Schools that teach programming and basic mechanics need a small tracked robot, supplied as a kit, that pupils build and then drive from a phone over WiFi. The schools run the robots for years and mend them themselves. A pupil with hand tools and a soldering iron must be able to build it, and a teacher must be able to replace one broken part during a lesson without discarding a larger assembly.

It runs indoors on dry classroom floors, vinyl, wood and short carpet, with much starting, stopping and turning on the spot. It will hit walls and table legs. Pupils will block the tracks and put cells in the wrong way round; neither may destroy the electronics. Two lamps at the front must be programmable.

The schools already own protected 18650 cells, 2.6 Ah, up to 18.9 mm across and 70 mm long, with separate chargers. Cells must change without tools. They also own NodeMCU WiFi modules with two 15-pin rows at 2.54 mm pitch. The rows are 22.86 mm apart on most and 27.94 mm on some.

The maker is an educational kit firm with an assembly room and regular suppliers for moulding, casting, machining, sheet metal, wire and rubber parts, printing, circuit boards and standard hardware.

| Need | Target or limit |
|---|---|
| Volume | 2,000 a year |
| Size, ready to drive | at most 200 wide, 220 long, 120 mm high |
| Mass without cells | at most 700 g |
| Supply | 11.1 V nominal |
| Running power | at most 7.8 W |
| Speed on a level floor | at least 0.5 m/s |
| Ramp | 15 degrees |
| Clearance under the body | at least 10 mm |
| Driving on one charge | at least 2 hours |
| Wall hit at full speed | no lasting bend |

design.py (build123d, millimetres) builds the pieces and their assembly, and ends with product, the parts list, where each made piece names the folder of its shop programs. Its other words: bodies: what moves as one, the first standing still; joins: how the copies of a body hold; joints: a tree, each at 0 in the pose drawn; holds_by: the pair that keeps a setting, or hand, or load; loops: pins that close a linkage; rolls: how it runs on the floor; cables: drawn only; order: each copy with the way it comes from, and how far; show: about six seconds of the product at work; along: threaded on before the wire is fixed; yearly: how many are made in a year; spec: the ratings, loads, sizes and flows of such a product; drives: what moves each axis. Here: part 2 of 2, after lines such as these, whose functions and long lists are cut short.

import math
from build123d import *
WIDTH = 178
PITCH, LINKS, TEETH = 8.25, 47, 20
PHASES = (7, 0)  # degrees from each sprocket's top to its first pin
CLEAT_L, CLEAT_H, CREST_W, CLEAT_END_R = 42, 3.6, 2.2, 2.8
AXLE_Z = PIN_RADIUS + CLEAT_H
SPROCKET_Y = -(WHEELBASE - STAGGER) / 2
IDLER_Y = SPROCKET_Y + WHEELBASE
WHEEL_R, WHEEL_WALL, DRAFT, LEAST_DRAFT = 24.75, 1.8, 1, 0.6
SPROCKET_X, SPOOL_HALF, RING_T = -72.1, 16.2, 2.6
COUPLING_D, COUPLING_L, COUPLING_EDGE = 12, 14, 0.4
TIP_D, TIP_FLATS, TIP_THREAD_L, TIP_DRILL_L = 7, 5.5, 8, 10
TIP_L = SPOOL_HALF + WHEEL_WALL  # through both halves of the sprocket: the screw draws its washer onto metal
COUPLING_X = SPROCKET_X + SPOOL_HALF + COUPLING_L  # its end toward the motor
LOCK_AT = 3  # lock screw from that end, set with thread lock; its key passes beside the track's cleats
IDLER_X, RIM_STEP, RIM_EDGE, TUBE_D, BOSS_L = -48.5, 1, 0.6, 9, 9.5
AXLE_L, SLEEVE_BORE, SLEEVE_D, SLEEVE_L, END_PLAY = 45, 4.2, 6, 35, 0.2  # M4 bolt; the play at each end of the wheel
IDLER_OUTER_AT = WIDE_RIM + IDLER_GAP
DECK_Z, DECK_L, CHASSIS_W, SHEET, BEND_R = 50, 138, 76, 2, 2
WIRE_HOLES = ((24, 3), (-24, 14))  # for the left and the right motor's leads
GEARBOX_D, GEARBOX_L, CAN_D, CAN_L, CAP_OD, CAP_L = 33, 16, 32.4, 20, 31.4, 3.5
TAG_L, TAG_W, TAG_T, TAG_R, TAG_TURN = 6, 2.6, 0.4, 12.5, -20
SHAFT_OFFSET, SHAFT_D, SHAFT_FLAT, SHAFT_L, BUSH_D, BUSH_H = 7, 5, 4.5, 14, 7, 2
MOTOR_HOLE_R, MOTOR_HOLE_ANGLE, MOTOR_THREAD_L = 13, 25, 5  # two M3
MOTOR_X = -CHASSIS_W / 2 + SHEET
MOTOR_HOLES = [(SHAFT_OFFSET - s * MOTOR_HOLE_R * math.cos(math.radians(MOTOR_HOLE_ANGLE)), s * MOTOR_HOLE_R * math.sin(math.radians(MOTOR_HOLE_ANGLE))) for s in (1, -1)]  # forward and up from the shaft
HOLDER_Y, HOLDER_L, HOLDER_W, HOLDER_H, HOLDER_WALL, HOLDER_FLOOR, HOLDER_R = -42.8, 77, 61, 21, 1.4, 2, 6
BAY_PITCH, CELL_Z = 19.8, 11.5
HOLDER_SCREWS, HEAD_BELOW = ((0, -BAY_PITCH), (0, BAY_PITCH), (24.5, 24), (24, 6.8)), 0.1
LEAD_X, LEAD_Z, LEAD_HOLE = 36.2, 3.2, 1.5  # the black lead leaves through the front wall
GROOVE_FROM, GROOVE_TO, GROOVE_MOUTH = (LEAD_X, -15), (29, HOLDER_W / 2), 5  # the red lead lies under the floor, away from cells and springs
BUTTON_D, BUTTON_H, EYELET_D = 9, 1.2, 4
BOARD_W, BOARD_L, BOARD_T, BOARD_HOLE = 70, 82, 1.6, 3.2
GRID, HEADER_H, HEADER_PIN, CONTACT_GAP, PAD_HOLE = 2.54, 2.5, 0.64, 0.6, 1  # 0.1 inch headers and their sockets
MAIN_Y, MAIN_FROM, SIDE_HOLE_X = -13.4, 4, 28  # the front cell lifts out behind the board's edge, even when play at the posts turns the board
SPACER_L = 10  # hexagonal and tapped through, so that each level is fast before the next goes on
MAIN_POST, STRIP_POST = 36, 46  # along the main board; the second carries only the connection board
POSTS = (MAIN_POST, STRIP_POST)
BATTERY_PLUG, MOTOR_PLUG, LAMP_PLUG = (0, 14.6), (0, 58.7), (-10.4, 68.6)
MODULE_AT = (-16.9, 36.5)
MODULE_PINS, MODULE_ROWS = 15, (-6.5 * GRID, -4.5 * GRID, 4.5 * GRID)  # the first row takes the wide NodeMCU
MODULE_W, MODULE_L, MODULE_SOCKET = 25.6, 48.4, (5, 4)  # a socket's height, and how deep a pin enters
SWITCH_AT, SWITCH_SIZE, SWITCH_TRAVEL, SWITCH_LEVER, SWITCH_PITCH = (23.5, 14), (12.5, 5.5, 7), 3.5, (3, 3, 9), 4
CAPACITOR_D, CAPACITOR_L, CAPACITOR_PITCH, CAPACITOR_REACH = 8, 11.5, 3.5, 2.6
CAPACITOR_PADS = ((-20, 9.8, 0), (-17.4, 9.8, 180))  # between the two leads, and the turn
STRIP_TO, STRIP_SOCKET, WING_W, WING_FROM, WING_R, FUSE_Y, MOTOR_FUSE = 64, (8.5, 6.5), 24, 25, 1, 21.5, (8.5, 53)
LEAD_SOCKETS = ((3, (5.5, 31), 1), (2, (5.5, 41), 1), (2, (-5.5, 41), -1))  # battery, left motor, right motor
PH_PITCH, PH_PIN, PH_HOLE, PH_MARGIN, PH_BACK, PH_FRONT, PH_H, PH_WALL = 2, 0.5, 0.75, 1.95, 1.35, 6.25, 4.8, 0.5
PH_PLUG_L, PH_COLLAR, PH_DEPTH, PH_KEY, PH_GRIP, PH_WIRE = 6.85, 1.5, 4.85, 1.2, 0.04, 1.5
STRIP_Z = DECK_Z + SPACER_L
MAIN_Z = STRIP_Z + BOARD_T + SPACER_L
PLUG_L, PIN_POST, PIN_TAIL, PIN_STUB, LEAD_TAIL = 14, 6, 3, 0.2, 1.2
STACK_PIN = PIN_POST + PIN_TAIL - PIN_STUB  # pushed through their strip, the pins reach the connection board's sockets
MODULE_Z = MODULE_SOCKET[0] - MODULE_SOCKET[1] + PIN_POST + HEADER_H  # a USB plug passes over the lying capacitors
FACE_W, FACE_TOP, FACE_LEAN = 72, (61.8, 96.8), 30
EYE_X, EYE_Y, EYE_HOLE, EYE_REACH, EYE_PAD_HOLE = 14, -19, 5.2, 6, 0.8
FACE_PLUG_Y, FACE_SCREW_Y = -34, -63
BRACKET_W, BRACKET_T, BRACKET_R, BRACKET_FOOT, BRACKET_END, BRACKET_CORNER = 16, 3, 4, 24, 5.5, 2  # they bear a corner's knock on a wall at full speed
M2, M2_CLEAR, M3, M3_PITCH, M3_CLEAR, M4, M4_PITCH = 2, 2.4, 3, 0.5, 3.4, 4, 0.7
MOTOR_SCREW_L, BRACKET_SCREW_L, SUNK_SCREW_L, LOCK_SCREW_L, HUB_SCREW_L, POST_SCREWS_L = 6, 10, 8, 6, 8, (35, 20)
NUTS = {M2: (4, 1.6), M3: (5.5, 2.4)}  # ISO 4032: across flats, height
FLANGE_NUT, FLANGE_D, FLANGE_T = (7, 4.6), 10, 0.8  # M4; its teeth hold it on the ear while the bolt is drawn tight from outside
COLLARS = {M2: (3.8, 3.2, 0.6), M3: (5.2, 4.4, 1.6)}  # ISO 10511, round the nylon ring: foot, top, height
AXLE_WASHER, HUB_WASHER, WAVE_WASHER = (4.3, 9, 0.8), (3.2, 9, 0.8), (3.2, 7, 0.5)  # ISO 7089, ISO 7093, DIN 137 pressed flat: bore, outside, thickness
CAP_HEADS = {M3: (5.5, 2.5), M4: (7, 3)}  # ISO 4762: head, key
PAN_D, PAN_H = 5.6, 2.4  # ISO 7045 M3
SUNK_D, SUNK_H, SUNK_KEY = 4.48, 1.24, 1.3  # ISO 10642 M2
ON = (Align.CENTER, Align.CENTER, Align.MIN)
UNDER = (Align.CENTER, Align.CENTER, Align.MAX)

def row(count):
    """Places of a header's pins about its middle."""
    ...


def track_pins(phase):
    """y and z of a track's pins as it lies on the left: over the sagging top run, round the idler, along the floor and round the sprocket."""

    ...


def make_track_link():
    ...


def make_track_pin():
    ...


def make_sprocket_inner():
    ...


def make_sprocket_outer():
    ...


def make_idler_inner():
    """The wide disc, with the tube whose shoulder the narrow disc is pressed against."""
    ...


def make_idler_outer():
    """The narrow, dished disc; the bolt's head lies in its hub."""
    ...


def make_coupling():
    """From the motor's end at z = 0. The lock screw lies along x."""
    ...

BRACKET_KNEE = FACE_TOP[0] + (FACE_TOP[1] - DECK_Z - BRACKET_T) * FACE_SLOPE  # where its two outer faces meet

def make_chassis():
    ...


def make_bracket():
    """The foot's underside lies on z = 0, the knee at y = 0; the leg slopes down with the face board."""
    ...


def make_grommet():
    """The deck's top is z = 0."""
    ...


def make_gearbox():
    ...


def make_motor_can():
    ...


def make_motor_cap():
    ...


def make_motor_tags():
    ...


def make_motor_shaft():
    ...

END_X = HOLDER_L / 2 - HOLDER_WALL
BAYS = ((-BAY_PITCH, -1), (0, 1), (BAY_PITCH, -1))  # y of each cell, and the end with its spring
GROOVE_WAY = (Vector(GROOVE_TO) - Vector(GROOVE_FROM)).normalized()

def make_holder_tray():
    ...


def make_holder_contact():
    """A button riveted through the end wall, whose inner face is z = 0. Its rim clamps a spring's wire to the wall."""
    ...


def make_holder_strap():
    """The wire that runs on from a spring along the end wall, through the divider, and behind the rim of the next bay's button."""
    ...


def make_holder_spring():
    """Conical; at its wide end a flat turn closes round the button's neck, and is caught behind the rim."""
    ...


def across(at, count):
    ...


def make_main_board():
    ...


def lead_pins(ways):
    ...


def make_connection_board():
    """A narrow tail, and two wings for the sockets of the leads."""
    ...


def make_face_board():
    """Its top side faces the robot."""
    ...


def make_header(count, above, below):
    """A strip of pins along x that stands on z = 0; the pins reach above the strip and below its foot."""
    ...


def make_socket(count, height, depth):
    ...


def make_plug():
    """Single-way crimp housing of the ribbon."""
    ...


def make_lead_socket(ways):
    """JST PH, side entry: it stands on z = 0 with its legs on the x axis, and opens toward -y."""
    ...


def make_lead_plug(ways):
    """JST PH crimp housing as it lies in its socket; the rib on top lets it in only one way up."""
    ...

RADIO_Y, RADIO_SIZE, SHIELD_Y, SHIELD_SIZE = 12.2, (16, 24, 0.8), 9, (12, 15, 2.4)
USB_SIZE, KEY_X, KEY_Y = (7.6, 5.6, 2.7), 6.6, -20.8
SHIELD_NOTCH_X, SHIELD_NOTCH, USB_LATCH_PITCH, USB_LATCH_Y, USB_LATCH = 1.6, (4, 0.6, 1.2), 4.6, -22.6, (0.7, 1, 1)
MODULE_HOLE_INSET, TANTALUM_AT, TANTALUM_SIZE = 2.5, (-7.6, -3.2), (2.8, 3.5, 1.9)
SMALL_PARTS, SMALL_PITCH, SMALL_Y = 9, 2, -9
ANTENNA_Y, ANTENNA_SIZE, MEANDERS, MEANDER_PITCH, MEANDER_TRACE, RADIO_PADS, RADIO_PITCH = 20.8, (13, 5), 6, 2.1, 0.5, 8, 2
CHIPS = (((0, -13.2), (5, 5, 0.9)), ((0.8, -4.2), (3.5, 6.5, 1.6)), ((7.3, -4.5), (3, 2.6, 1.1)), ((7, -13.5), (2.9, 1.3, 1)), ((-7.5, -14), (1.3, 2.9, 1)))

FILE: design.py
def make_module_board():
    with BuildPart() as module:
        with BuildSketch():
            RectangleRounded(MODULE_W, MODULE_L, 2.2)
            with GridLocations(MODULE_W - 2 * MODULE_HOLE_INSET, MODULE_L - 2 * MODULE_HOLE_INSET, 2, 2):
                Circle(BOARD_HOLE / 2, mode=Mode.SUBTRACT)
        extrude(amount=BOARD_T)
        with Locations(*[(x, 0) for x in MODULE_ROWS[1:]]):
            Box(HEADER_H, MODULE_PINS * GRID, HEADER_H, align=UNDER)
        for (x, y), size in (((0, RADIO_Y), RADIO_SIZE), *CHIPS):
            with Locations((x, y, BOARD_T)):
                Box(*size, align=ON)
        with Locations(*[(x, y) for x in MODULE_ROWS[1:] for y in row(MODULE_PINS)]):
            Box(HEADER_PIN, HEADER_PIN, 4 * HEADER_H, mode=Mode.SUBTRACT)
    return module.part


def make_module_shield():
    with BuildPart() as metal:
        with Locations((0, SHIELD_Y, BOARD_T + RADIO_SIZE[2])):
            Box(*SHIELD_SIZE, align=ON)
        fillet(metal.edges().group_by(Axis.Z)[-1], 0.4)
        with BuildSketch(Plane.XZ.offset(MODULE_L / 2 + 0.6)), Locations((0, BOARD_T + USB_SIZE[2] / 2)):
            RectangleRounded(USB_SIZE[0], USB_SIZE[2], 0.8)
        extrude(amount=-USB_SIZE[1])
        with BuildSketch(Plane.XZ.offset(MODULE_L / 2 + 0.6)), Locations((0, BOARD_T + USB_SIZE[2] / 2)):
            RectangleRounded(6.9, 1.9, 0.5)
            Rectangle(5, 0.6, mode=Mode.SUBTRACT)
        extrude(amount=-3.5, mode=Mode.SUBTRACT)
        with Locations((0, USB_LATCH_Y, BOARD_T + USB_SIZE[2])), GridLocations(USB_LATCH_PITCH, 0, 2, 1):
            Box(*USB_LATCH, mode=Mode.SUBTRACT)
        with Locations((SHIELD_NOTCH_X, SHIELD_Y - SHIELD_SIZE[1] / 2, BOARD_T + RADIO_SIZE[2])):
            Box(*SHIELD_NOTCH, align=ON, mode=Mode.SUBTRACT)
        with Locations(*[(s * KEY_X, KEY_Y, BOARD_T) for s in (1, -1)]):
            Box(3, 4, 1.4, align=ON)
            Cylinder(0.9, 2, align=ON)
    return metal.part


def make_module_pins():
    """With the row of small chips"""
    with BuildPart() as pins:
        with Locations(*[(x, y, BOARD_T) for x in MODULE_ROWS[1:] for y in row(MODULE_PINS)]):
            Box(HEADER_PIN, HEADER_PIN, BOARD_T + HEADER_H + PIN_POST, align=UNDER)
            Cone(0.9, 0.35, 1.2, align=ON)
        with Locations((0, SMALL_Y, BOARD_T)), GridLocations(SMALL_PITCH, 0, SMALL_PARTS, 1):
            Box(0.8, 1.6, 0.5, align=ON)
    return pins.part


def make_module_antenna():
    """The meander and the radio's edge pads."""
    with BuildPart() as copper:
        with BuildSketch(Plane.XY.offset(BOARD_T + RADIO_SIZE[2])):
            with Locations((0, ANTENNA_Y)):
                Rectangle(*ANTENNA_SIZE)
                with Locations(*[((k - (MEANDERS - 1) / 2) * MEANDER_PITCH, -MEANDER_TRACE * (-1) ** k) for k in range(MEANDERS)]):
                    Rectangle(MEANDER_PITCH - MEANDER_TRACE, ANTENNA_SIZE[1], mode=Mode.SUBTRACT)
            with Locations((0, SHIELD_Y)), GridLocations(RADIO_SIZE[0] - 1.4, RADIO_PITCH, 2, RADIO_PADS):
                Rectangle(1.4, 1.1)
        extrude(amount=0.1)
    return copper.part


def make_module_capacitor():
    with BuildPart() as tantalum:
        with Locations((*TANTALUM_AT, BOARD_T)):
            Box(*TANTALUM_SIZE, align=ON)
    return tantalum.part


def make_switch_body():
    length, width, height = SWITCH_SIZE
    with BuildPart() as body:
        Box(*SWITCH_SIZE, align=ON)
        fillet(body.edges().filter_by(Axis.X).group_by(Axis.Z)[-1], 0.5)
        with Locations((0, 0, height)):
            Box(SWITCH_LEVER[0] + SWITCH_TRAVEL, SWITCH_LEVER[1] + 0.2, 1, align=UNDER, mode=Mode.SUBTRACT)
        with Locations((0, 0, height - 0.6)):
            Box(length - 1, width - 1, 3, align=UNDER, mode=Mode.SUBTRACT)
        with GridLocations(length / 2.5, width, 2, 2):
            Box(2.4, 0.8, 1.2, align=ON, mode=Mode.SUBTRACT)
        with GridLocations(SWITCH_PITCH, 0, 3, 1):
            Box(0.8, 0.4, BOARD_T + LEAD_TAIL, align=UNDER)
    return body.part


def make_switch_lever():
    with BuildPart() as lever:
        with Locations((0, 0, SWITCH_SIZE[2] - 0.65)):
            Box(SWITCH_SIZE[0] - SWITCH_TRAVEL - 1.2, SWITCH_SIZE[1] - 1.1, 2.9, align=UNDER)
            Box(*SWITCH_LEVER, align=ON)
        with Locations((0, 0, SWITCH_SIZE[2] - 0.65 + SWITCH_LEVER[2])), GridLocations(0.7, 0, 4, 1):
            Box(0.3, SWITCH_LEVER[1], 0.5, mode=Mode.SUBTRACT)
    return lever.part


def make_capacitor_can():
    """Lies toward -x from its pads."""
    with BuildPart() as can:
        with BuildSketch(Plane.XY.offset(CAPACITOR_D / 2)) as half:
            with Locations((-CAPACITOR_REACH, 0)):
                Rectangle(CAPACITOR_L, CAPACITOR_D / 2, align=(Align.MAX, Align.MIN))
            fillet(half.vertices().group_by(Axis.Y)[-1], 0.6)
            with Locations((-CAPACITOR_REACH - 2, CAPACITOR_D / 2 + 0.6)):
                Circle(0.9, mode=Mode.SUBTRACT)
        revolve(axis=Axis((0, 0, CAPACITOR_D / 2), (1, 0, 0)))
    return can.part


def make_capacitor_leads():
    with BuildPart() as leads:
        for y in (-CAPACITOR_PITCH / 2, CAPACITOR_PITCH / 2):
            with BuildLine() as way:
                FilletPolyline((-CAPACITOR_REACH, y, CAPACITOR_D / 2), (0, y, CAPACITOR_D / 2), (0, y, -BOARD_T - LEAD_TAIL), radius=2)
            with BuildSketch(Plane(way.line @ 0, z_dir=way.line % 0)):
                Circle(0.3)
            sweep(path=way.line)
    return leads.part


def make_eye():
    """A 5 mm LED that looks through the board toward -z, without its legs."""
    with BuildPart() as led:
        with BuildSketch(Plane.XZ) as half:
            Polygon((0, 1), (0, -7.6), (2.5, -7.6), (2.5, 0), (2.9, 0), (2.9, 1), align=None)
            fillet(half.vertices().group_by(Axis.Y)[0].sort_by(Axis.X)[-1], 2.4)
        revolve(axis=Axis.Z)
    return led.part


def make_eye_legs():
    with BuildPart() as legs:
        for x in row(2):
            with BuildLine() as way:
                FilletPolyline((x, 0, 1), (x, 0, 2.6), (x, -EYE_REACH, 2.6), (x, -EYE_REACH, -BOARD_T - 0.6), radius=1)
            with BuildSketch(Plane(way.line @ 0, z_dir=way.line % 0)):
                Circle(0.3)
            sweep(path=way.line)
    return legs.part


# ---------------------------------------------------------------- fasteners


def shank(d, length):
    with BuildPart() as rod:
        Cylinder(d / 2, length, align=UNDER)
        chamfer(rod.edges().group_by(Axis.Z)[0], 0.12 * d)
    return rod.part


def make_cap_screw(d, length):
    head, key = CAP_HEADS[d]
    rod = shank(d, length)
    with BuildPart() as screw:
        Cylinder(head / 2, d, align=ON)
        chamfer(screw.edges().group_by(Axis.Z)[-1], d / 10)
        add(rod)
        with BuildSketch(Plane.XY.offset(d)):
            RegularPolygon(key / 2, 6, major_radius=False)
        extrude(amount=-0.55 * d, mode=Mode.SUBTRACT)
    return screw.part


def make_pan_screw(length):
    rod = shank(M3, length)
    with BuildPart() as screw:
        Cylinder(PAN_D / 2, PAN_H, align=ON)
        fillet(screw.edges().group_by(Axis.Z)[-1], 1.3)
        add(rod)
        with BuildSketch(Plane.XY.offset(PAN_H)):
            Rectangle(3, 0.7)
            Rectangle(0.7, 3)
        extrude(amount=-1.4, mode=Mode.SUBTRACT)
    return screw.part


def make_sunk_screw(length):
    rod = shank(M2, length)
    with BuildPart() as screw:
        Cone(M2 / 2, SUNK_D / 2, SUNK_H, align=UNDER)
        add(rod)
        with BuildSketch():
            RegularPolygon(SUNK_KEY / 2, 6, major_radius=False)
        extrude(amount=-0.45 * M2, mode=Mode.SUBTRACT)
    return screw.part


def hexagon(d, flats, height):
    with BuildPart() as nut:
        Cylinder(flats / math.sqrt(3), height, align=ON)
        chamfer(nut.edges().filter_by(GeomType.CIRCLE), 0.07 * flats)
        with BuildSketch():
            RegularPolygon(flats / 2, 6, major_radius=False)
            Circle(d / 2, mode=Mode.SUBTRACT)
        extrude(amount=height, mode=Mode.INTERSECT)
    return nut.part


def make_nut(d):
    return hexagon(d, *NUTS[d])


def make_spacer():
    """Its turned ends cut the hexagon's corners."""
    flats = NUTS[M3][0]
    with BuildPart() as spacer:
        Cylinder(0.59 * flats, SPACER_L, align=ON)
        chamfer(spacer.edges().filter_by(GeomType.CIRCLE), 0.08 * flats)
        with BuildSketch():
            RegularPolygon(flats / 2, 6, major_radius=False, rotation=30)
            Circle(M3 / 2, mode=Mode.SUBTRACT)
        extrude(amount=SPACER_L, mode=Mode.INTERSECT)
    return spacer.part


def make_flange_nut():
    body = hexagon(M4, *FLANGE_NUT)
    with BuildPart() as nut:
        add(body)
        Cylinder(FLANGE_D / 2, FLANGE_T, align=ON)
        with Locations((0, 0, FLANGE_T)):
            Cone(FLANGE_D / 2, M4 / 2, 1.5 * FLANGE_T, align=ON)
        Cylinder(M4 / 2, FLANGE_NUT[1], align=ON, mode=Mode.SUBTRACT)
    return nut.part


def make_lock_nut(d):
    foot, top, height = COLLARS[d]
    plain = make_nut(d)
    with BuildPart() as nut:
        add(plain)
        with Locations((0, 0, NUTS[d][1])):
            Cone(foot / 2, top / 2, height, align=ON)
            Cylinder(d / 2, height, align=ON, mode=Mode.SUBTRACT)
    return nut.part


def make_sleeve(bore, outside, height):
    with BuildPart() as sleeve:
        Cylinder(outside / 2, height, align=ON)
        Cylinder(bore / 2, height, align=ON, mode=Mode.SUBTRACT)
    return sleeve.part


# ---------------------------------------------------------------- places

SIDES = (Rot(0, 0, 0), Rot(0, 0, 180))
FLIP = Rot(180, 0, 0)


def on_axle(x, y):
    """On the left side: z points outward, x forward, y down."""
    return Plane((x, y, AXLE_Z), x_dir=(0, 1, 0), z_dir=(-1, 0, 0)).location


def both_sides(x, y, turned=False):
    """A place on an axle of the left side, and its twin on the right. What turns with the sprocket has its teeth between the pins."""
    return [side * on_axle(x, y) * Rot(0, 0, (180 / TEETH - phase) * turned) for side, phase in zip(SIDES, PHASES)]


PINS = [track_pins(phase) for phase in PHASES]
LINK_PLACES = [[side * Location((-WIDTH / 2, *a), (math.degrees(math.atan2(b[1] - a[1], b[0] - a[0])), 0, 0)) for a, b in zip(pins, pins[1:] + pins[:1])] for side, pins in zip(SIDES, PINS)]
MOTORS, SHAFTS = both_sides(MOTOR_X, SPROCKET_Y), both_sides(MOTOR_X, SPROCKET_Y, True)
COUPLINGS = both_sides(COUPLING_X, SPROCKET_Y, True)
SPROCKETS = both_sides(SPROCKET_X, SPROCKET_Y, True)
IDLERS, IDLER_EARS = both_sides(IDLER_X, IDLER_Y), both_sides(-CHASSIS_W / 2, IDLER_Y)
HOLDER = Pos(0, HOLDER_Y, DECK_Z)
STRIP = Pos(0, MAIN_Y, STRIP_Z)
MAIN = Pos(0, MAIN_Y, MAIN_Z)
ON_MAIN, ON_STRIP = MAIN * Pos(0, 0, BOARD_T), STRIP * Pos(0, 0, BOARD_T)
LEAD_PLACES = [ON_STRIP * Pos(*at) * Rot(0, 0, 90 * side) for _, at, side in LEAD_SOCKETS]
UNDER_POSTS = [Pos(0, MAIN_Y + y, DECK_Z - SHEET) * FLIP for y in POSTS]
MODULE = ON_MAIN * Pos(*MODULE_AT, MODULE_Z)
ON_FACE = Location((0, *FACE_TOP), (90 + FACE_LEAN, 0, 0))
FACE = ON_FACE * Pos(0, 0, -BOARD_T)
BRACKETS = [Pos(s * SIDE_HOLE_X, BRACKET_KNEE, DECK_Z) for s in (-1, 1)]
WALL_PLACES = [HOLDER * Plane((s * end * END_X, y, CELL_Z), x_dir=(0, 1, 0), z_dir=(-s * end, 0, 0)).location for s in (1, -1) for y, end in BAYS]
RIBBON_PINS = (0, 1, 3)  # 3 V, lamp 3 and lamp 1 of the four-pin header
PLUGS = [ON_MAIN * Pos(*across(LAMP_PLUG, 4)[k], HEADER_H) for k in RIBBON_PINS] + [ON_FACE * Pos(x, FACE_PLUG_Y, 0) for x in row(3)]

if __name__ == "__main__":
    link, pin = make_track_link(), make_track_pin()
    sprocket_inner, sprocket_outer, idler_inner, idler_outer, coupling = make_sprocket_inner(), make_sprocket_outer(), make_idler_inner(), make_idler_outer(), make_coupling()
    gearbox, can, cap, tags, shaft = make_gearbox(), make_motor_can(), make_motor_cap(), make_motor_tags(), make_motor_shaft()
    motor_screw, bracket_screw, sunk_screw = make_pan_screw(MOTOR_SCREW_L), make_pan_screw(BRACKET_SCREW_L), make_sunk_screw(SUNK_SCREW_L)
    lock_screw, hub_screw, axle = make_cap_screw(M3, LOCK_SCREW_L), make_cap_screw(M3, HUB_SCREW_L), make_cap_screw(M4, AXLE_L)
    lock_nut, holder_nut, axle_nut = make_lock_nut(M3), make_lock_nut(M2), make_flange_nut()
    wave_washer, hub_washer, axle_washer, sleeve = make_sleeve(*WAVE_WASHER), make_sleeve(*HUB_WASHER), make_sleeve(*AXLE_WASHER), make_sleeve(SLEEVE_BORE, SLEEVE_D, SLEEVE_L)
    bracket, grommet, spacer, plug = make_bracket(), make_grommet(), make_spacer(), make_plug()
    lead_socket, lead_plug = make_lead_socket(2), make_lead_plug(2)
    contact, spring, strap = make_holder_contact(), make_holder_spring(), make_holder_strap()
    socket, capacitor, leads, eye, legs = make_socket(MODULE_PINS, *MODULE_SOCKET), make_capacitor_can(), make_capacitor_leads(), make_eye(), make_eye_legs()
    assembly = Compound(children=[
        Location() * make_chassis(),  # Chassis-1
        *[Pos(x, y, DECK_Z) * grommet for x, y in WIRE_HOLES],  # Grommet
        *[at * gearbox for at in MOTORS],  # Motor gearbox
        *[at * can for at in MOTORS],  # Motor can
        *[at * cap for at in MOTORS],  # Motor end cap
        *[at * tags for at in MOTORS],  # Motor terminals
        *[at * shaft for at in SHAFTS],  # Motor shaft
        *[at * Pos(x, -y, SHEET) * wave_washer for at in MOTORS for x, y in MOTOR_HOLES],  # Motor washer
        *[at * Pos(x, -y, SHEET + WAVE_WASHER[2]) * motor_screw for at in MOTORS for x, y in MOTOR_HOLES],  # Motor screw
        *[at * coupling for at in COUPLINGS],  # Coupling
        *[at * Location((SHAFT_FLAT - SHAFT_D / 2 + LOCK_SCREW_L, 0, LOCK_AT), (0, 90, 0)) * lock_screw for at in COUPLINGS],  # Lock screw
        *[at * FLIP * sprocket_inner for at in SPROCKETS],  # Sprocket inner half
        *[at * sprocket_outer for at in SPROCKETS],  # Sprocket outer half
        *[at * Pos(0, 0, WHEEL_WALL) * hub_washer for at in SPROCKETS],  # Sprocket washer
        *[at * Pos(0, 0, WHEEL_WALL + HUB_WASHER[2]) * wave_washer for at in SPROCKETS],  # Sprocket wave washer
        *[at * Pos(0, 0, WHEEL_WALL + HUB_WASHER[2] + WAVE_WASHER[2]) * hub_screw for at in SPROCKETS],  # Sprocket screw
        *[at * idler_inner for at in IDLERS],  # Idler inner disc
        *[at * Pos(0, 0, IDLER_OUTER_AT) * idler_outer for at in IDLERS],  # Idler outer disc
        *[at * Pos(0, 0, SLEEVE_L + 2 * AXLE_WASHER[2]) * axle for at in IDLER_EARS],  # Idler bolt
        *[at * Pos(0, 0, AXLE_WASHER[2]) * sleeve for at in IDLER_EARS],  # Idler sleeve
        *[at * Pos(0, 0, z) * axle_washer for at in IDLER_EARS for z in (0, AXLE_WASHER[2] + SLEEVE_L)],  # Idler washer
        *[at * Pos(0, 0, -SHEET) * FLIP * axle_nut for at in IDLER_EARS],  # Idler nut
        *[at * link for track in LINK_PLACES for at in track],  # Track link
        *[at * Location((CLEAT_L, 0, 0), (0, 90, 0)) * pin for track in LINK_PLACES for at in track],  # Track pin
        HOLDER * make_holder_tray(),  # Holder tray-1
        *[at * contact for at in WALL_PLACES],  # Holder contact
        *[at * spring for at in WALL_PLACES[:3]],  # Holder spring
        *[at * strap for at in WALL_PLACES[:2]],  # Holder strap
        *[HOLDER * Pos(x, y, HOLDER_FLOOR - HEAD_BELOW) * sunk_screw for x, y in HOLDER_SCREWS],  # Holder screw
        *[HOLDER * Pos(x, y, -SHEET) * FLIP * holder_nut for x, y in HOLDER_SCREWS],  # Holder nut
        *[at * wave_washer for at in UNDER_POSTS],  # Post washer
        UNDER_POSTS[0] * Pos(0, 0, WAVE_WASHER[2]) * make_pan_screw(POST_SCREWS_L[0]),  # Long post screw-1
        ON_MAIN * Pos(0, MAIN_POST) * Rot(0, 0, 90) * make_nut(M3),  # Post nut-1
        UNDER_POSTS[1] * Pos(0, 0, WAVE_WASHER[2]) * make_pan_screw(POST_SCREWS_L[1]),  # Short post screw-1
        ON_STRIP * Pos(0, STRIP_POST) * lock_nut,  # Short post nut-1
        *[Pos(0, MAIN_Y + y, z) * spacer for y, z in ((MAIN_POST, DECK_Z), (STRIP_POST, DECK_Z), (MAIN_POST, STRIP_Z + BOARD_T))],  # Spacer
        STRIP * make_connection_board(),  # Connection board-1
        ON_STRIP * Pos(*BATTERY_PLUG) * make_socket(2, *STRIP_SOCKET),  # Battery socket-1
        ON_STRIP * Pos(*MOTOR_PLUG) * make_socket(4, *STRIP_SOCKET),  # Motor socket-1
        LEAD_PLACES[0] * make_lead_socket(3),  # Battery lead socket-1
        LEAD_PLACES[0] * make_lead_plug(3),  # Battery lead plug-1
        *[at * lead_socket for at in LEAD_PLACES[1:]],  # Motor lead socket
        *[at * lead_plug for at in LEAD_PLACES[1:]],  # Motor lead plug
        MAIN * make_main_board(),  # Main board-1
        ON_MAIN * Pos(*BATTERY_PLUG) * make_header(2, PIN_STUB, STACK_PIN),  # Battery header-1
        ON_MAIN * Pos(*MOTOR_PLUG) * make_header(4, PIN_STUB, STACK_PIN),  # Motor header-1
        ON_MAIN * Pos(*LAMP_PLUG) * make_header(4, PIN_POST, PIN_TAIL),  # Lamp header-1
        *[ON_MAIN * Pos(MODULE_AT[0] + x, MODULE_AT[1]) * Rot(0, 0, 90) * socket for x in MODULE_ROWS],  # Module socket
        *[ON_MAIN * Pos(x, y) * Rot(0, 0, turn) * capacitor for x, y, turn in CAPACITOR_PADS],  # Capacitor can
        *[ON_MAIN * Pos(x, y) * Rot(0, 0, turn) * leads for x, y, turn in CAPACITOR_PADS],  # Capacitor leads
        ON_MAIN * Pos(*SWITCH_AT) * make_switch_body(),  # Power switch body-1
        ON_MAIN * Pos(SWITCH_AT[0] + SWITCH_TRAVEL / 2, SWITCH_AT[1]) * make_switch_lever(),  # Power switch lever-1
        MODULE * make_module_board(),  # WiFi module-1
        MODULE * make_module_shield(),  # Module shield-1
        MODULE * make_module_pins(),  # Module pins-1
        MODULE * make_module_antenna(),  # Module antenna-1
        MODULE * make_module_capacitor(),  # Module capacitor-1
        *[at * bracket for at in BRACKETS],  # Face bracket
        *[at * Pos(0, -BRACKET_FOOT, BRACKET_T) * bracket_screw for at in BRACKETS],  # Bracket screw
        *[at * Pos(0, -BRACKET_FOOT, -SHEET) * FLIP * lock_nut for at in BRACKETS],  # Bracket nut
        FACE * make_face_board(),  # Face board-1
        *[FACE * Pos(s * SIDE_HOLE_X, FACE_SCREW_Y) * FLIP * bracket_screw for s in (-1, 1)],  # Face screw
        *[ON_FACE * Pos(s * SIDE_HOLE_X, FACE_SCREW_Y, BRACKET_T) * lock_nut for s in (-1, 1)],  # Face nut
        FACE * Pos(0, FACE_PLUG_Y) * FLIP * make_header(3, PIN_STUB, BOARD_T + PIN_POST),  # Face header-1
        *[ON_FACE * Pos(s * EYE_X, EYE_Y) * eye for s in (-1, 1)],  # Eye LED
        *[ON_FACE * Pos(s * EYE_X, EYE_Y) * legs for s in (-1, 1)],  # Eye LED legs
        *[at * plug for at in PLUGS],  # Ribbon plug
    ])

# ---------------------------------------------------------------- product

HANDS = ("left", "right")
UP, DOWN = [0, 0, 1], [0, 0, -1]
FACE_BACK, FACE_FRONT = list(Plane(ON_FACE).z_dir), list(-Plane(ON_FACE).z_dir)
GEAR_MOTOR = "gear motor 33GB-520, 12 V, 350 rpm, 0.06 N m, 0.1 A unloaded"
CELL_HOLDER = "battery holder 3 x 18650, leads, for protected cells to 70 long, a battery of 11.1 V 2.6 Ah"
NODE_MCU = "WiFi module NodeMCU ESP8266, 2 x 15 pins"
SLIDE_SWITCH = "slide switch SPDT, 12.5 x 5.5, lever 9, 30 V 2 A"
LYING_CAPACITOR = "electrolytic capacitor 470 uF 16 V, 8 x 11.5"
RED_LED = "LED 5 mm red, 20 mA, legs formed"
STRIP_SOCKETS = ["Battery socket-1", "Motor socket-1", "Battery lead socket-1", "Motor lead socket-1", "Motor lead socket-2"]
CLOSING_LINK = 31  # in the middle of the bottom run
SEATED = (38, 46)  # the first link on each sprocket, going forward
LINK_SWING = (-60, 14)  # degrees from straight until two links meet: toward the wheels, toward the tread
RUN_PITCHES, RUN_STEPS, RUN_SECONDS = 9, 3, 1.25


def copies(name, *numbers):
    return [f"{name}-{n}" for n in numbers]


def of_side(i, *names):
    return [f"{name}-{i + 1}" for name in names]


def of_track(i, name, indices):
    return [f"{name}-{i * LINKS + k % LINKS + 1}" for k in indices]


def with_pin(i, k):
    return of_track(i, "Track link", [k]) + of_track(i, "Track pin", [k])


def step(put, way, travel):
    return {"put": put, "from": way, "travel": travel}


def made(folder, material, finish, **more):
    return {"folder": folder, "material": material, "finish": finish, **more}


def bought(name, material, finish, grams, **more):
    return {"bought": name, "material": material, "finish": finish, "grams": grams, **more}


def tapped(start, end, d=M3, pitch=M3_PITCH):
    return {"male": False, "d": d, "pitch": pitch, "from": start, "to": end}


def lead(d, colour, *points):
    """At each point it runs along the circle through that point and its neighbours."""
    points = [Vector(p) for p in points]
    legs = [b - a for a, b in zip(points, points[1:])]
    ways = [(a / a.dot(a) + b / b.dot(b)).normalized() for a, b in zip(legs[:1] + legs, legs + legs[-1:])]
    return {"d": d, "finish": f"{colour} pvc", "through": [["frame", list(p), list(w)] for p, w in zip(points, ways)]}


def into_plug(n, way):
    """The end of a lead that runs into one way of a keyed plug."""
    x, back = lead_pins(LEAD_SOCKETS[n][0])[way], PH_DEPTH - PH_FRONT - PH_PLUG_L
    return [(LEAD_PLACES[n] * Pos(x, back + y, PH_H / 2)).position for y in (-2, 0, PH_COLLAR)]


def red_lead():
    """From the rear bay's button down into the groove under the holder, then in a loop of slack under the main board."""
    mouth, out = [(HOLDER * Pos(*at, LEAD_HOLE / 2)).position for at in (GROOVE_FROM, GROOVE_TO)]
    contact = (END_X - BUTTON_H / 2, HOLDER_Y - BAY_PITCH + BUTTON_D / 4, DECK_Z + CELL_Z - 0.43 * BUTTON_D)
    groove = [mouth + GROOVE_WAY * along + (0, 0, up) for along, up in ((-0.5, 3.4), (2.5, 0.8), (5.5, 0), (8, 0), (10, 0))]
    loop = [out - GROOVE_WAY * 2, out, out + GROOVE_WAY * 2, (26.8, -6, 52.3), (22, -1.5, 57), (20.3, 4.5, 61), (21.2, 10.3, 63.3), (19.4, 14.4, 64)]
    return lead(1.3, "red", contact, *groove, *loop, *into_plug(0, 0))


def black_lead():
    """From the front bay's spring through the holder's wall, then across under the connection board."""
    x, z, front = -LEAD_X, DECK_Z + LEAD_Z, HOLDER_Y + HOLDER_W / 2
    contact = (BUTTON_H / 2 - END_X, HOLDER_Y + BAY_PITCH + BUTTON_D / 4, DECK_Z + CELL_Z - 0.43 * BUTTON_D)
    out = [(x, front - 6, z + 1.2), (x, front - 3, z), (x, front - 1, z), (x, front + 1, z), (x + 1.5, front + 4, z), (-27, front + 7, z), (-15, -3, z + 1), (-11.5, 3, z + 1)]
    loop = [(-6, 8, z + 1), (2, 13.5, z + 1), (10, 18.2, z + 1), (16.5, 19.6, z + 1), (20, 19.6, z + 2.5), (21.4, 19.6, z + 5.9), (20, 19.6, z + 9.3)]
    return lead(1.3, "black", contact, *out, *loop, *into_plug(0, 2))


def motor_lead(i, k, colour):
    """From the eye of a tag, up through a grommet to its plug."""
    shift, side, end = 1.6 * k - 0.8, 1 - 2 * i, into_plug(i + 1, k)
    tag = (MOTORS[i] * Pos(SHAFT_OFFSET, 0, -GEARBOX_L - CAN_L - CAP_L) * Rot(0, 0, TAG_TURN) * Pos((2 * k - 1) * TAG_R, 0, TAG_W / 2 - TAG_L)).position
    out = tag + (2 * side, 4 * side, 2)
    x, y = WIRE_HOLES[i][0] + shift, WIRE_HOLES[i][1]
    rise = [(x - 4 * side, y - 9 * side, DECK_Z - 13 + shift), (x, y, DECK_Z - 6), (x, y, DECK_Z + 2), (x + side, y + 3, DECK_Z + 9)]
    return lead(1.1, colour, tag, out, *rise, (x + side, end[0].Y - 6, DECK_Z + 13.5), (x - 3 * side, end[0].Y - 0.8, end[0].Z), *end)


def ribbon_wire(k, colour):
    start, end = [[(plug * Pos(0, 0, PLUG_L + more)).position for more in (-1, 1.5)] for plug in (PLUGS[k], PLUGS[3 + k])]
    x = 17.3 + 1.25 * k
    way = [(start[0].X + 5, 56.6 - k * 0.6, 96), (4 + k, 59 - k * 1.1, 99.4), (x - 3.5, 60.8 - k * 0.8, 95.5), (x, 67.8, 83), (x, 71.8, 73), (x, 69, 63.5 - k * 0.5), (x - 5, 58 + k * 2, 56), (end[0].X + 3, 58 + k * 2, 55 + k)]
    return lead(1.2, colour, *start, *way, *end[::-1])


def idler_steps(i):
    """The idler goes onto its sleeve and bolt, and with them into the inner end of the ear's slot."""
    out, inward = [2 * i - 1, 0, 0], [1 - 2 * i, 0, 0]
    return [
        {"group": f"{HANDS[i]} idler", "steps": [
            {"put": of_side(i, "Idler inner disc")}, step(of_side(i, "Idler outer disc"), out, 15), step(of_side(i, "Idler sleeve"), out, 45),
            step(copies("Idler washer", 2 * i + 2), out, 15), step(of_side(i, "Idler bolt"), out, 55), step(copies("Idler washer", 2 * i + 1), inward, 15)]},
        step([f"@{HANDS[i]} idler"], out, 15), step(of_side(i, "Idler nut"), inward, 8),
    ]


def motor_steps(i):
    """The motor comes with its leads and plug, which passes through the grommet."""
    out, inward = [2 * i - 1, 0, 0], [1 - 2 * i, 0, 0]
    return [
        step(of_side(i, "Motor gearbox", "Motor can", "Motor end cap", "Motor terminals", "Motor shaft"), inward, 15) | {"path": [[15 * inward[0], 0, 0], [0, 0, -35]]},
        step(copies("Motor washer", 2 * i + 1, 2 * i + 2), out, 10), step(copies("Motor screw", 2 * i + 1, 2 * i + 2), out, 10),
        step(of_side(i, "Motor lead plug"), inward, 10), step(of_side(i, "Coupling"), out, 15),
        step(of_side(i, "Lock screw"), list(Plane(COUPLINGS[i]).x_dir), 10),
        *[step(of_side(i, name), out, 30) for name in ("Sprocket inner half", "Sprocket outer half", "Sprocket washer", "Sprocket wave washer", "Sprocket screw")],
    ]


def track_steps(i):
    """Link by link, each with its pin, the track is built as a flat strip. It is wound round its wheels and closed under the robot by one more pin.
    The idler then slides out until a slight sag remains, and a key draws its bolt tight from outside."""
    inward = [1 - 2 * i, 0, 0]

    def laid(k):
        return step(of_track(i, "Track link", [k]), list(Plane(LINK_PLACES[i][k % LINKS]).z_dir), 12)

    def pinned(k):
        return step(of_track(i, "Track pin", [k]), inward, 45)

    last = LINK_PLACES[i][CLOSING_LINK - 1]  # it is swung into the strip
    closing = {"put": of_track(i, "Track link", [CLOSING_LINK - 1]), "turn": {"at": list(last.position), "axis": inward, "angle": -40}, "path": [list(Plane(last * Rot(-40, 0, 0)).y_dir * 5), list(Plane(last).z_dir * -12), [-60 * inward[0], 0, 0]]}
    strip = [make(k) for k in range(CLOSING_LINK + 1, CLOSING_LINK + LINKS - 1) for make in (laid, pinned)]
    return [
        {"group": f"{HANDS[i]} track", "steps": [{"put": of_track(i, "Track link", [CLOSING_LINK])}, *strip, closing, pinned(CLOSING_LINK - 1)]},
        {"put": [f"@{HANDS[i]} track"], "in_place": "wound"}, pinned(CLOSING_LINK),
    ]


def link_body(i, k):
    """The link that has just seated in the teeth goes round with its sprocket, and the others hinge on from it"""
    return f"{HANDS[i]} sprocket" if k % LINKS == SEATED[i] else f"{HANDS[i]} link {k % LINKS + 1}"


def link_hinge(i, k):
    return {"at": list(LINK_PLACES[i][k % LINKS].position), "axis": [1 - 2 * i, 0, 0]}


def link_bends(pins):
    """The angle at each pin, from the link before it to its own."""
    slopes = [math.degrees(math.atan2(b[1] - a[1], b[0] - a[0])) for a, b in zip(pins, pins[1:] + pins[:1])]
    return [(slopes[k] - slopes[k - 1] + 180) % 360 - 180 for k in range(LINKS)]

def track_joints(i):
    """The first of these links lies on the sprocket too, and can only lift off it."""
    drawn, swings = link_bends(PINS[i]), [(-360 / TEETH, LINK_SWING[1])] + [LINK_SWING] * (LINKS - 2)
    return [
        {"name": link_body(i, k), "type": "hinge", "on": link_body(i, k - 1), "moves": link_body(i, k), **link_hinge(i, k), "range": [round(end - drawn[k % LINKS], 4) for end in swing], "limp": True}
        for k, swing in enumerate(swings, SEATED[i] + 1)]


def running(pitches):
    """Wheels and hinges, when both tracks have gone so far forward."""
    turn = pitches * 360 / TEETH
    move = {"left drive": turn}
    for i, hand in enumerate(HANDS):
        passed, phase = divmod(PHASES[i] + (2 * i - 1) * turn, 360 / TEETH)
        now, drawn = link_bends(track_pins(phase)), link_bends(PINS[i])
        move |= {f"{hand} idler": turn} | {link_body(i, k): round(now[(k - int(passed)) % LINKS] - drawn[k], 4) for k in range(LINKS) if k != SEATED[i]}
    return {"move": move, "seconds": RUN_SECONDS / RUN_PITCHES / RUN_STEPS, "steady": True}


RUN = [running(n / RUN_STEPS) for n in range(RUN_PITCHES * RUN_STEPS + 1)]

product = {
    "name": "WiFi tracked tank robot",
    "yearly": 2000,
    "pieces": {
        "Chassis": made("chassis", "aluminium 5052-H32", "black anodised"),
        "Track link": made("track_link", "acetal (POM)", "#1e1e1e plastic"),
        "Track pin": made("track_pin", "cold-heading steel C10C", "blackened steel"),
        "Sprocket inner half": made("sprocket_inner", "ABS", "#606c80 plastic"),
        "Sprocket outer half": made("sprocket_outer", "ABS", "#606c80 plastic"),
        "Idler inner disc": made("idler_inner", "ABS", "black plastic"),
        "Idler outer disc": made("idler_outer", "ABS", "black plastic"),
        "Coupling": made("coupling", "aluminium 6061-T6", "aluminium", threads=[tapped([0, 0, COUPLING_L + TIP_L], [0, 0, COUPLING_L + TIP_L - TIP_THREAD_L]), tapped([COUPLING_D / 2, 0, LOCK_AT], [SHAFT_D / 2, 0, LOCK_AT])]),
        "Face bracket": made("face_bracket", "aluminium 5052-H32", "aluminium"),
        "Main board": made("main_board", "FR4", "#3f9a1c plastic"),
        "Connection board": made("connection_board", "FR4", "#2f8a30 plastic"),
        "Face board": made("face_board", "FR4", "#3f9a1c plastic"),
        "Motor gearbox": bought(GEAR_MOTOR, "zinc", "zinc", 37, threads=[tapped([x, -y, 0], [x, -y, -MOTOR_THREAD_L]) for x, y in MOTOR_HOLES]),
        "Motor can": bought(GEAR_MOTOR, "steel", "zinc steel", 54),
        "Motor end cap": bought(GEAR_MOTOR, "PA6", "black plastic", 4),
        "Motor terminals": bought(GEAR_MOTOR, "brass", "brass", 0.1),
        "Motor shaft": bought(GEAR_MOTOR, "steel", "steel", 4),
        "Holder tray": bought(CELL_HOLDER, "PP", "black plastic", 15),
        "Holder contact": bought(CELL_HOLDER, "steel", "nickel", 0.3),
        "Holder spring": bought(CELL_HOLDER, "spring steel", "nickel", 0.23),
        "Holder strap": bought(CELL_HOLDER, "spring steel", "nickel", 0.02),
        "WiFi module": bought(NODE_MCU, "FR4", "black plastic", 5),
        "Module shield": bought(NODE_MCU, "nickel silver", "nickel", 1.2),
        "Module pins": bought(NODE_MCU, "brass", "tin", 1.2),
        "Module antenna": bought(NODE_MCU, "copper", "gold", 0.02),
        "Module capacitor": bought(NODE_MCU, "epoxy", "#e8a828 plastic", 0.05),
        "Module socket": bought("low socket strip, 15 ways, 2.54 mm pitch", "PBT-GF30", "black plastic", 0.7),
        "Battery socket": bought("stacking socket, 2 ways, 2.54 mm pitch", "PBT-GF30", "black plastic", 0.1),
        "Motor socket": bought("stacking socket, 4 ways, 2.54 mm pitch", "PBT-GF30", "black plastic", 0.2),
        "Battery header": bought("pin header, male 1x2, 2.54 mm pitch", "brass", "black plastic", 0.12),
        "Motor header": bought("pin header, male 1x4, 2.54 mm pitch", "brass", "black plastic", 0.25),
        "Lamp header": bought("pin header, male 1x4, 2.54 mm pitch", "brass", "black plastic", 0.25),
        "Face header": bought("pin header, male 1x3, 2.54 mm pitch", "brass", "black plastic", 0.2),
        "Battery lead socket": bought("keyed socket JST PH, side entry, 3 ways, 2 A", "PA6", "white plastic", 0.2),
        "Battery lead plug": bought("keyed crimp plug JST PH, 3 ways, 2 A", "PA6", "white plastic", 0.15),
        "Motor lead socket": bought("keyed socket JST PH, side entry, 2 ways, 2 A", "PA6", "white plastic", 0.15),
        "Motor lead plug": bought("keyed crimp plug JST PH, 2 ways, 2 A", "PA6", "white plastic", 0.1),
        "Ribbon plug": bought("crimp plug 1x1, 2.54 mm pitch, of a three-wire jumper ribbon", "PA6", "black plastic", 0.15),
        "Power switch body": bought(SLIDE_SWITCH, "steel", "nickel", 1.2),
        "Power switch lever": bought(SLIDE_SWITCH, "acetal (POM)", "black plastic", 0.25),
        "Capacitor can": bought(LYING_CAPACITOR, "aluminium", "#1c2a96 plastic", 0.9),
        "Capacitor leads": bought(LYING_CAPACITOR, "copper", "tin", 0.04),
        "Eye LED": bought(RED_LED, "epoxy", "#e0201a plastic", 0.2),
        "Eye LED legs": bought(RED_LED, "copper", "tin", 0.05),
        "Grommet": bought("rubber grommet for a 12 mm hole, 12 x 8, 2 mm panel", "rubber", "black rubber", 0.95, flexible=True),
        "Spacer": bought("hexagon standoff M3 x 10, female-female, 5.5 across flats, brass", "brass", "brass", 1.76, threads=[tapped([0, 0, 0], [0, 0, SPACER_L])]),
        **{name: {"bought": f"ISO7045 M3x{BRACKET_SCREW_L}"} for name in ("Bracket screw", "Face screw")},
        **{name: {"bought": "ISO10511 M3"} for name in ("Short post nut", "Bracket nut", "Face nut")},
        **{name: {"bought": "DIN137 M3"} for name in ("Motor washer", "Sprocket wave washer", "Post washer")},
        "Motor screw": {"bought": f"ISO7045 M3x{MOTOR_SCREW_L}"},
        "Post nut": {"bought": "ISO4032 M3"},
        "Long post screw": {"bought": f"ISO7045 M3x{POST_SCREWS_L[0]}"},
        "Short post screw": {"bought": f"ISO7045 M3x{POST_SCREWS_L[1]}"},
        "Holder screw": {"bought": f"ISO10642 M2x{SUNK_SCREW_L}", "finish": "blackened steel"},
        "Holder nut": {"bought": "ISO10511 M2"},
        "Lock screw": {"bought": f"ISO4762 M3x{LOCK_SCREW_L}"},
        "Sprocket screw": {"bought": f"ISO4762 M3x{HUB_SCREW_L}"},
        "Sprocket washer": bought("large or penny washer ISO7093 M3, 9 x 0.8, zinc steel", "mild steel", "zinc steel", 0.35),
        "Idler bolt": {"bought": f"ISO4762 M4x{AXLE_L}", "finish": "blackened steel"},
        "Idler sleeve": bought(f"steel spacer sleeve M4 x {SLEEVE_L}, bore {SLEEVE_BORE}, outside {SLEEVE_D}, zinc plated", "mild steel", "zinc steel", 4),
        "Idler nut": bought("serrated flange nut M4, class 8, zinc plated", "steel, class 8", "zinc steel", 1.46, threads=[tapped([0, 0, 0], [0, 0, FLANGE_NUT[1]], M4, M4_PITCH)]),
        "Idler washer": {"bought": "ISO7089 M4"},
    },
    "bodies": {
        "frame": ["Chassis-1"],
        **{f"{hand} sprocket": of_side(i, "Motor shaft", "Coupling", "Lock screw", "Sprocket inner half", "Sprocket outer half", "Sprocket washer", "Sprocket wave washer", "Sprocket screw") + with_pin(i, SEATED[i]) for i, hand in enumerate(HANDS)},
        **{f"{hand} idler": of_side(i, "Idler inner disc", "Idler outer disc") for i, hand in enumerate(HANDS)},
        "switch lever": ["Power switch lever-1"],
        **{link_body(i, k): with_pin(i, k) for i in (0, 1) for k in range(LINKS) if k != SEATED[i]},
    },
    "joins": [
        *[[f"Track pin-{n}", f"Track link-{n}", "press"] for n in range(1, 2 * LINKS + 1)],
        *[[*of_side(i, "Idler inner disc", "Idler outer disc"), "press"] for i in (0, 1)],
        *[[part, "Main board-1", "solder"] for part in ("Battery header-1", "Motor header-1", "Lamp header-1", "Power switch body-1", *copies("Module socket", 1, 2, 3), *copies("Capacitor leads", 1, 2))],
        *[[part, "Connection board-1", "solder"] for part in STRIP_SOCKETS],
        *[[part, "Face board-1", "solder"] for part in ("Face header-1", *copies("Eye LED legs", 1, 2))],
        *[[part, "WiFi module-1", "solder"] for part in ("Module shield-1", "Module capacitor-1")],
        *[[f"{name} header-1", f"{name} socket-1", "press"] for name in ("Battery", "Motor")],
        *[[f"{name} lead plug-{n}", f"{name} lead socket-{n}", "press"] for name, n in (("Battery", 1), ("Motor", 1), ("Motor", 2))],
        *[["Module pins-1", socket, "press"] for socket in copies("Module socket", 2, 3)],
        *[[f"Ribbon plug-{n}", "Lamp header-1" if n <= 3 else "Face header-1", "press"] for n in range(1, 7)],
    ],
    "joints": [
        *[{"name": f"{hand} drive", "type": "hinge", "on": "frame", "moves": f"{hand} sprocket", "at": list(at.position), "axis": [-1, 0, 0]} for hand, at in zip(HANDS, MOTORS)],
        *[{"name": f"{hand} idler", "type": "hinge", "on": "frame", "moves": f"{hand} idler", "at": list(at.position), "axis": [-1, 0, 0]} for hand, at in zip(HANDS, IDLERS)],
        {"name": "power", "type": "slide", "on": "frame", "moves": "switch lever", "at": list((ON_MAIN * Pos(*SWITCH_AT, SWITCH_SIZE[2])).position), "axis": [-1, 0, 0], "range": [0, SWITCH_TRAVEL], "holds_by": ["Power switch body-1", "Power switch lever-1"]},
        *track_joints(0), *track_joints(1),
    ],
    "loops": [{"between": [link_body(i, k - 1), link_body(i, k)], **link_hinge(i, k)} for i, k in enumerate(SEATED)],
    # Speed and peak are the motor's own at 12 V; the driver leaves it about 9 V, for 250 rpm, 0.7 m/s and 0.15 N m at a stall
    "drives": [{"joint": f"{hand} drive", "by": of_side(i, "Motor gearbox", "Motor shaft"), "rated": 0.06, "peak": 0.2, "speed": 2100, "brake": False} for i, hand in enumerate(HANDS)],
    # The sprockets roll on the inside of the tracks, not on the floor, and the robot steers by driving them apart
    "rolls": {"along": [0, 1, 0], "wheels": [[f"{hand} drive", *of_side(i, "Sprocket outer half")] for i, hand in enumerate(HANDS)], "driven_by": "left drive"},
    # Battery rail: three 18650 cells (not fitted), 11.1 to 12.6 V, 0.7 A running and 1.4 A with both motors stalled; red and black lead, keyed plug,
    # resettable 1.1 A fuse, battery header, power switch, and a MOSFET that blocks reversed cells. Plugs and copper bear 2 A.
    # The robot has no cut-off or charger: it takes protected cells, which switch off when flat or shorted and are charged outside.
    # Module input: the rail less three diodes, 9 V, 0.1 A. Lamp rail: the module's regulator, 3.3 V, 30 mA; the ribbon takes it to the eyes.
    # Driver's logic: a 78M05 on the battery rail, 5 V, 60 mA at most.
    # Left motor: L293D outputs 3 and 4, right motor: outputs 1 and 2; motor header, a resettable 0.3 A fuse, a keyed plug and a pair of leads each.
    # A motor takes 0.3 A at rated torque. Blocked, on full cells, it takes 0.59 A of the driver's 0.6 until its fuse or the driver's thermal cut-out opens.
    # The power switch is the only stop. There are no brakes, encoders or sensors.
    "cables": [
        red_lead(), black_lead(),
        *[motor_lead(i, k, colour) for i in (0, 1) for k, colour in enumerate(("brown", "white"))],
        *[ribbon_wire(k, colour) for k, colour in enumerate(("#9a5a8c", "grey", "white"))],
    ],
    "order": [
        {"put": ["Chassis-1"]}, step(copies("Grommet", 1, 2), UP, 10),
        step(["Holder tray-1", *copies("Holder contact", *range(1, 7)), *copies("Holder spring", 1, 2, 3), *copies("Holder strap", 1, 2)], UP, 20),
        step(copies("Holder screw", 1, 2, 3, 4), UP, 30), step(copies("Holder nut", 1, 2, 3, 4), DOWN, 10),
        step(copies("Face bracket", 1, 2), UP, 20), step(copies("Bracket screw", 1, 2), UP, 10), step(copies("Bracket nut", 1, 2), DOWN, 10),
        step(["Post washer-1"], DOWN, 10), step(["Long post screw-1"], DOWN, 40), step(["Spacer-1"], UP, 40),
        step(["Post washer-2"], DOWN, 10), step(["Short post screw-1"], DOWN, 25), step(["Spacer-2"], UP, 25),
        {"group": "connection board", "steps": [{"put": ["Connection board-1"]}, step(STRIP_SOCKETS, UP, 10)]},
        step(["@connection board"], UP, 30), step(["Short post nut-1"], UP, 10), step(["Spacer-3"], UP, 25), step(["Battery lead plug-1"], [1, 0, 0], 10),
        *idler_steps(0), *idler_steps(1), *motor_steps(0), *motor_steps(1), *track_steps(0), *track_steps(1),
        {"group": "main board", "steps": [
            {"put": ["Main board-1"]}, step(["Battery header-1", "Motor header-1", "Lamp header-1", *copies("Module socket", 1, 2, 3)], UP, 15),
            *[step(of_side(i, "Capacitor can", "Capacitor leads"), UP, 10) for i in (0, 1)], step(["Power switch body-1", "Power switch lever-1"], UP, 10)]},
        step(["@main board"], UP, 20), step(["Post nut-1"], UP, 15),
        step(["WiFi module-1", "Module shield-1", "Module pins-1", "Module antenna-1", "Module capacitor-1"], UP, 15), *[step([plug], UP, 10) for plug in copies("Ribbon plug", 1, 2, 3)],
        {"group": "face", "steps": [
            {"put": ["Face board-1"]}, step(["Face header-1"], FACE_FRONT, 12), *[step(of_side(i, "Eye LED", "Eye LED legs"), FACE_BACK, 12) for i in (0, 1)],
            *[step([plug], FACE_BACK, 10) for plug in copies("Ribbon plug", 4, 5, 6)]]},
        step(["@face"], FACE_FRONT, 30), step(copies("Face screw", 1, 2), FACE_FRONT, 10), step(copies("Face nut", 1, 2), FACE_BACK, 8),
    ],
    "show": [
        {"move": {"power": SWITCH_TRAVEL}, "seconds": 0.6},
        {"light": True, "seconds": 0.4},
        *2 * (RUN[1:] + RUN[-2::-1]),
    ],
    "spec": {"size": [178, 190, 95], "grams": 550, "volts": 11.1, "watts": 7.8},
}
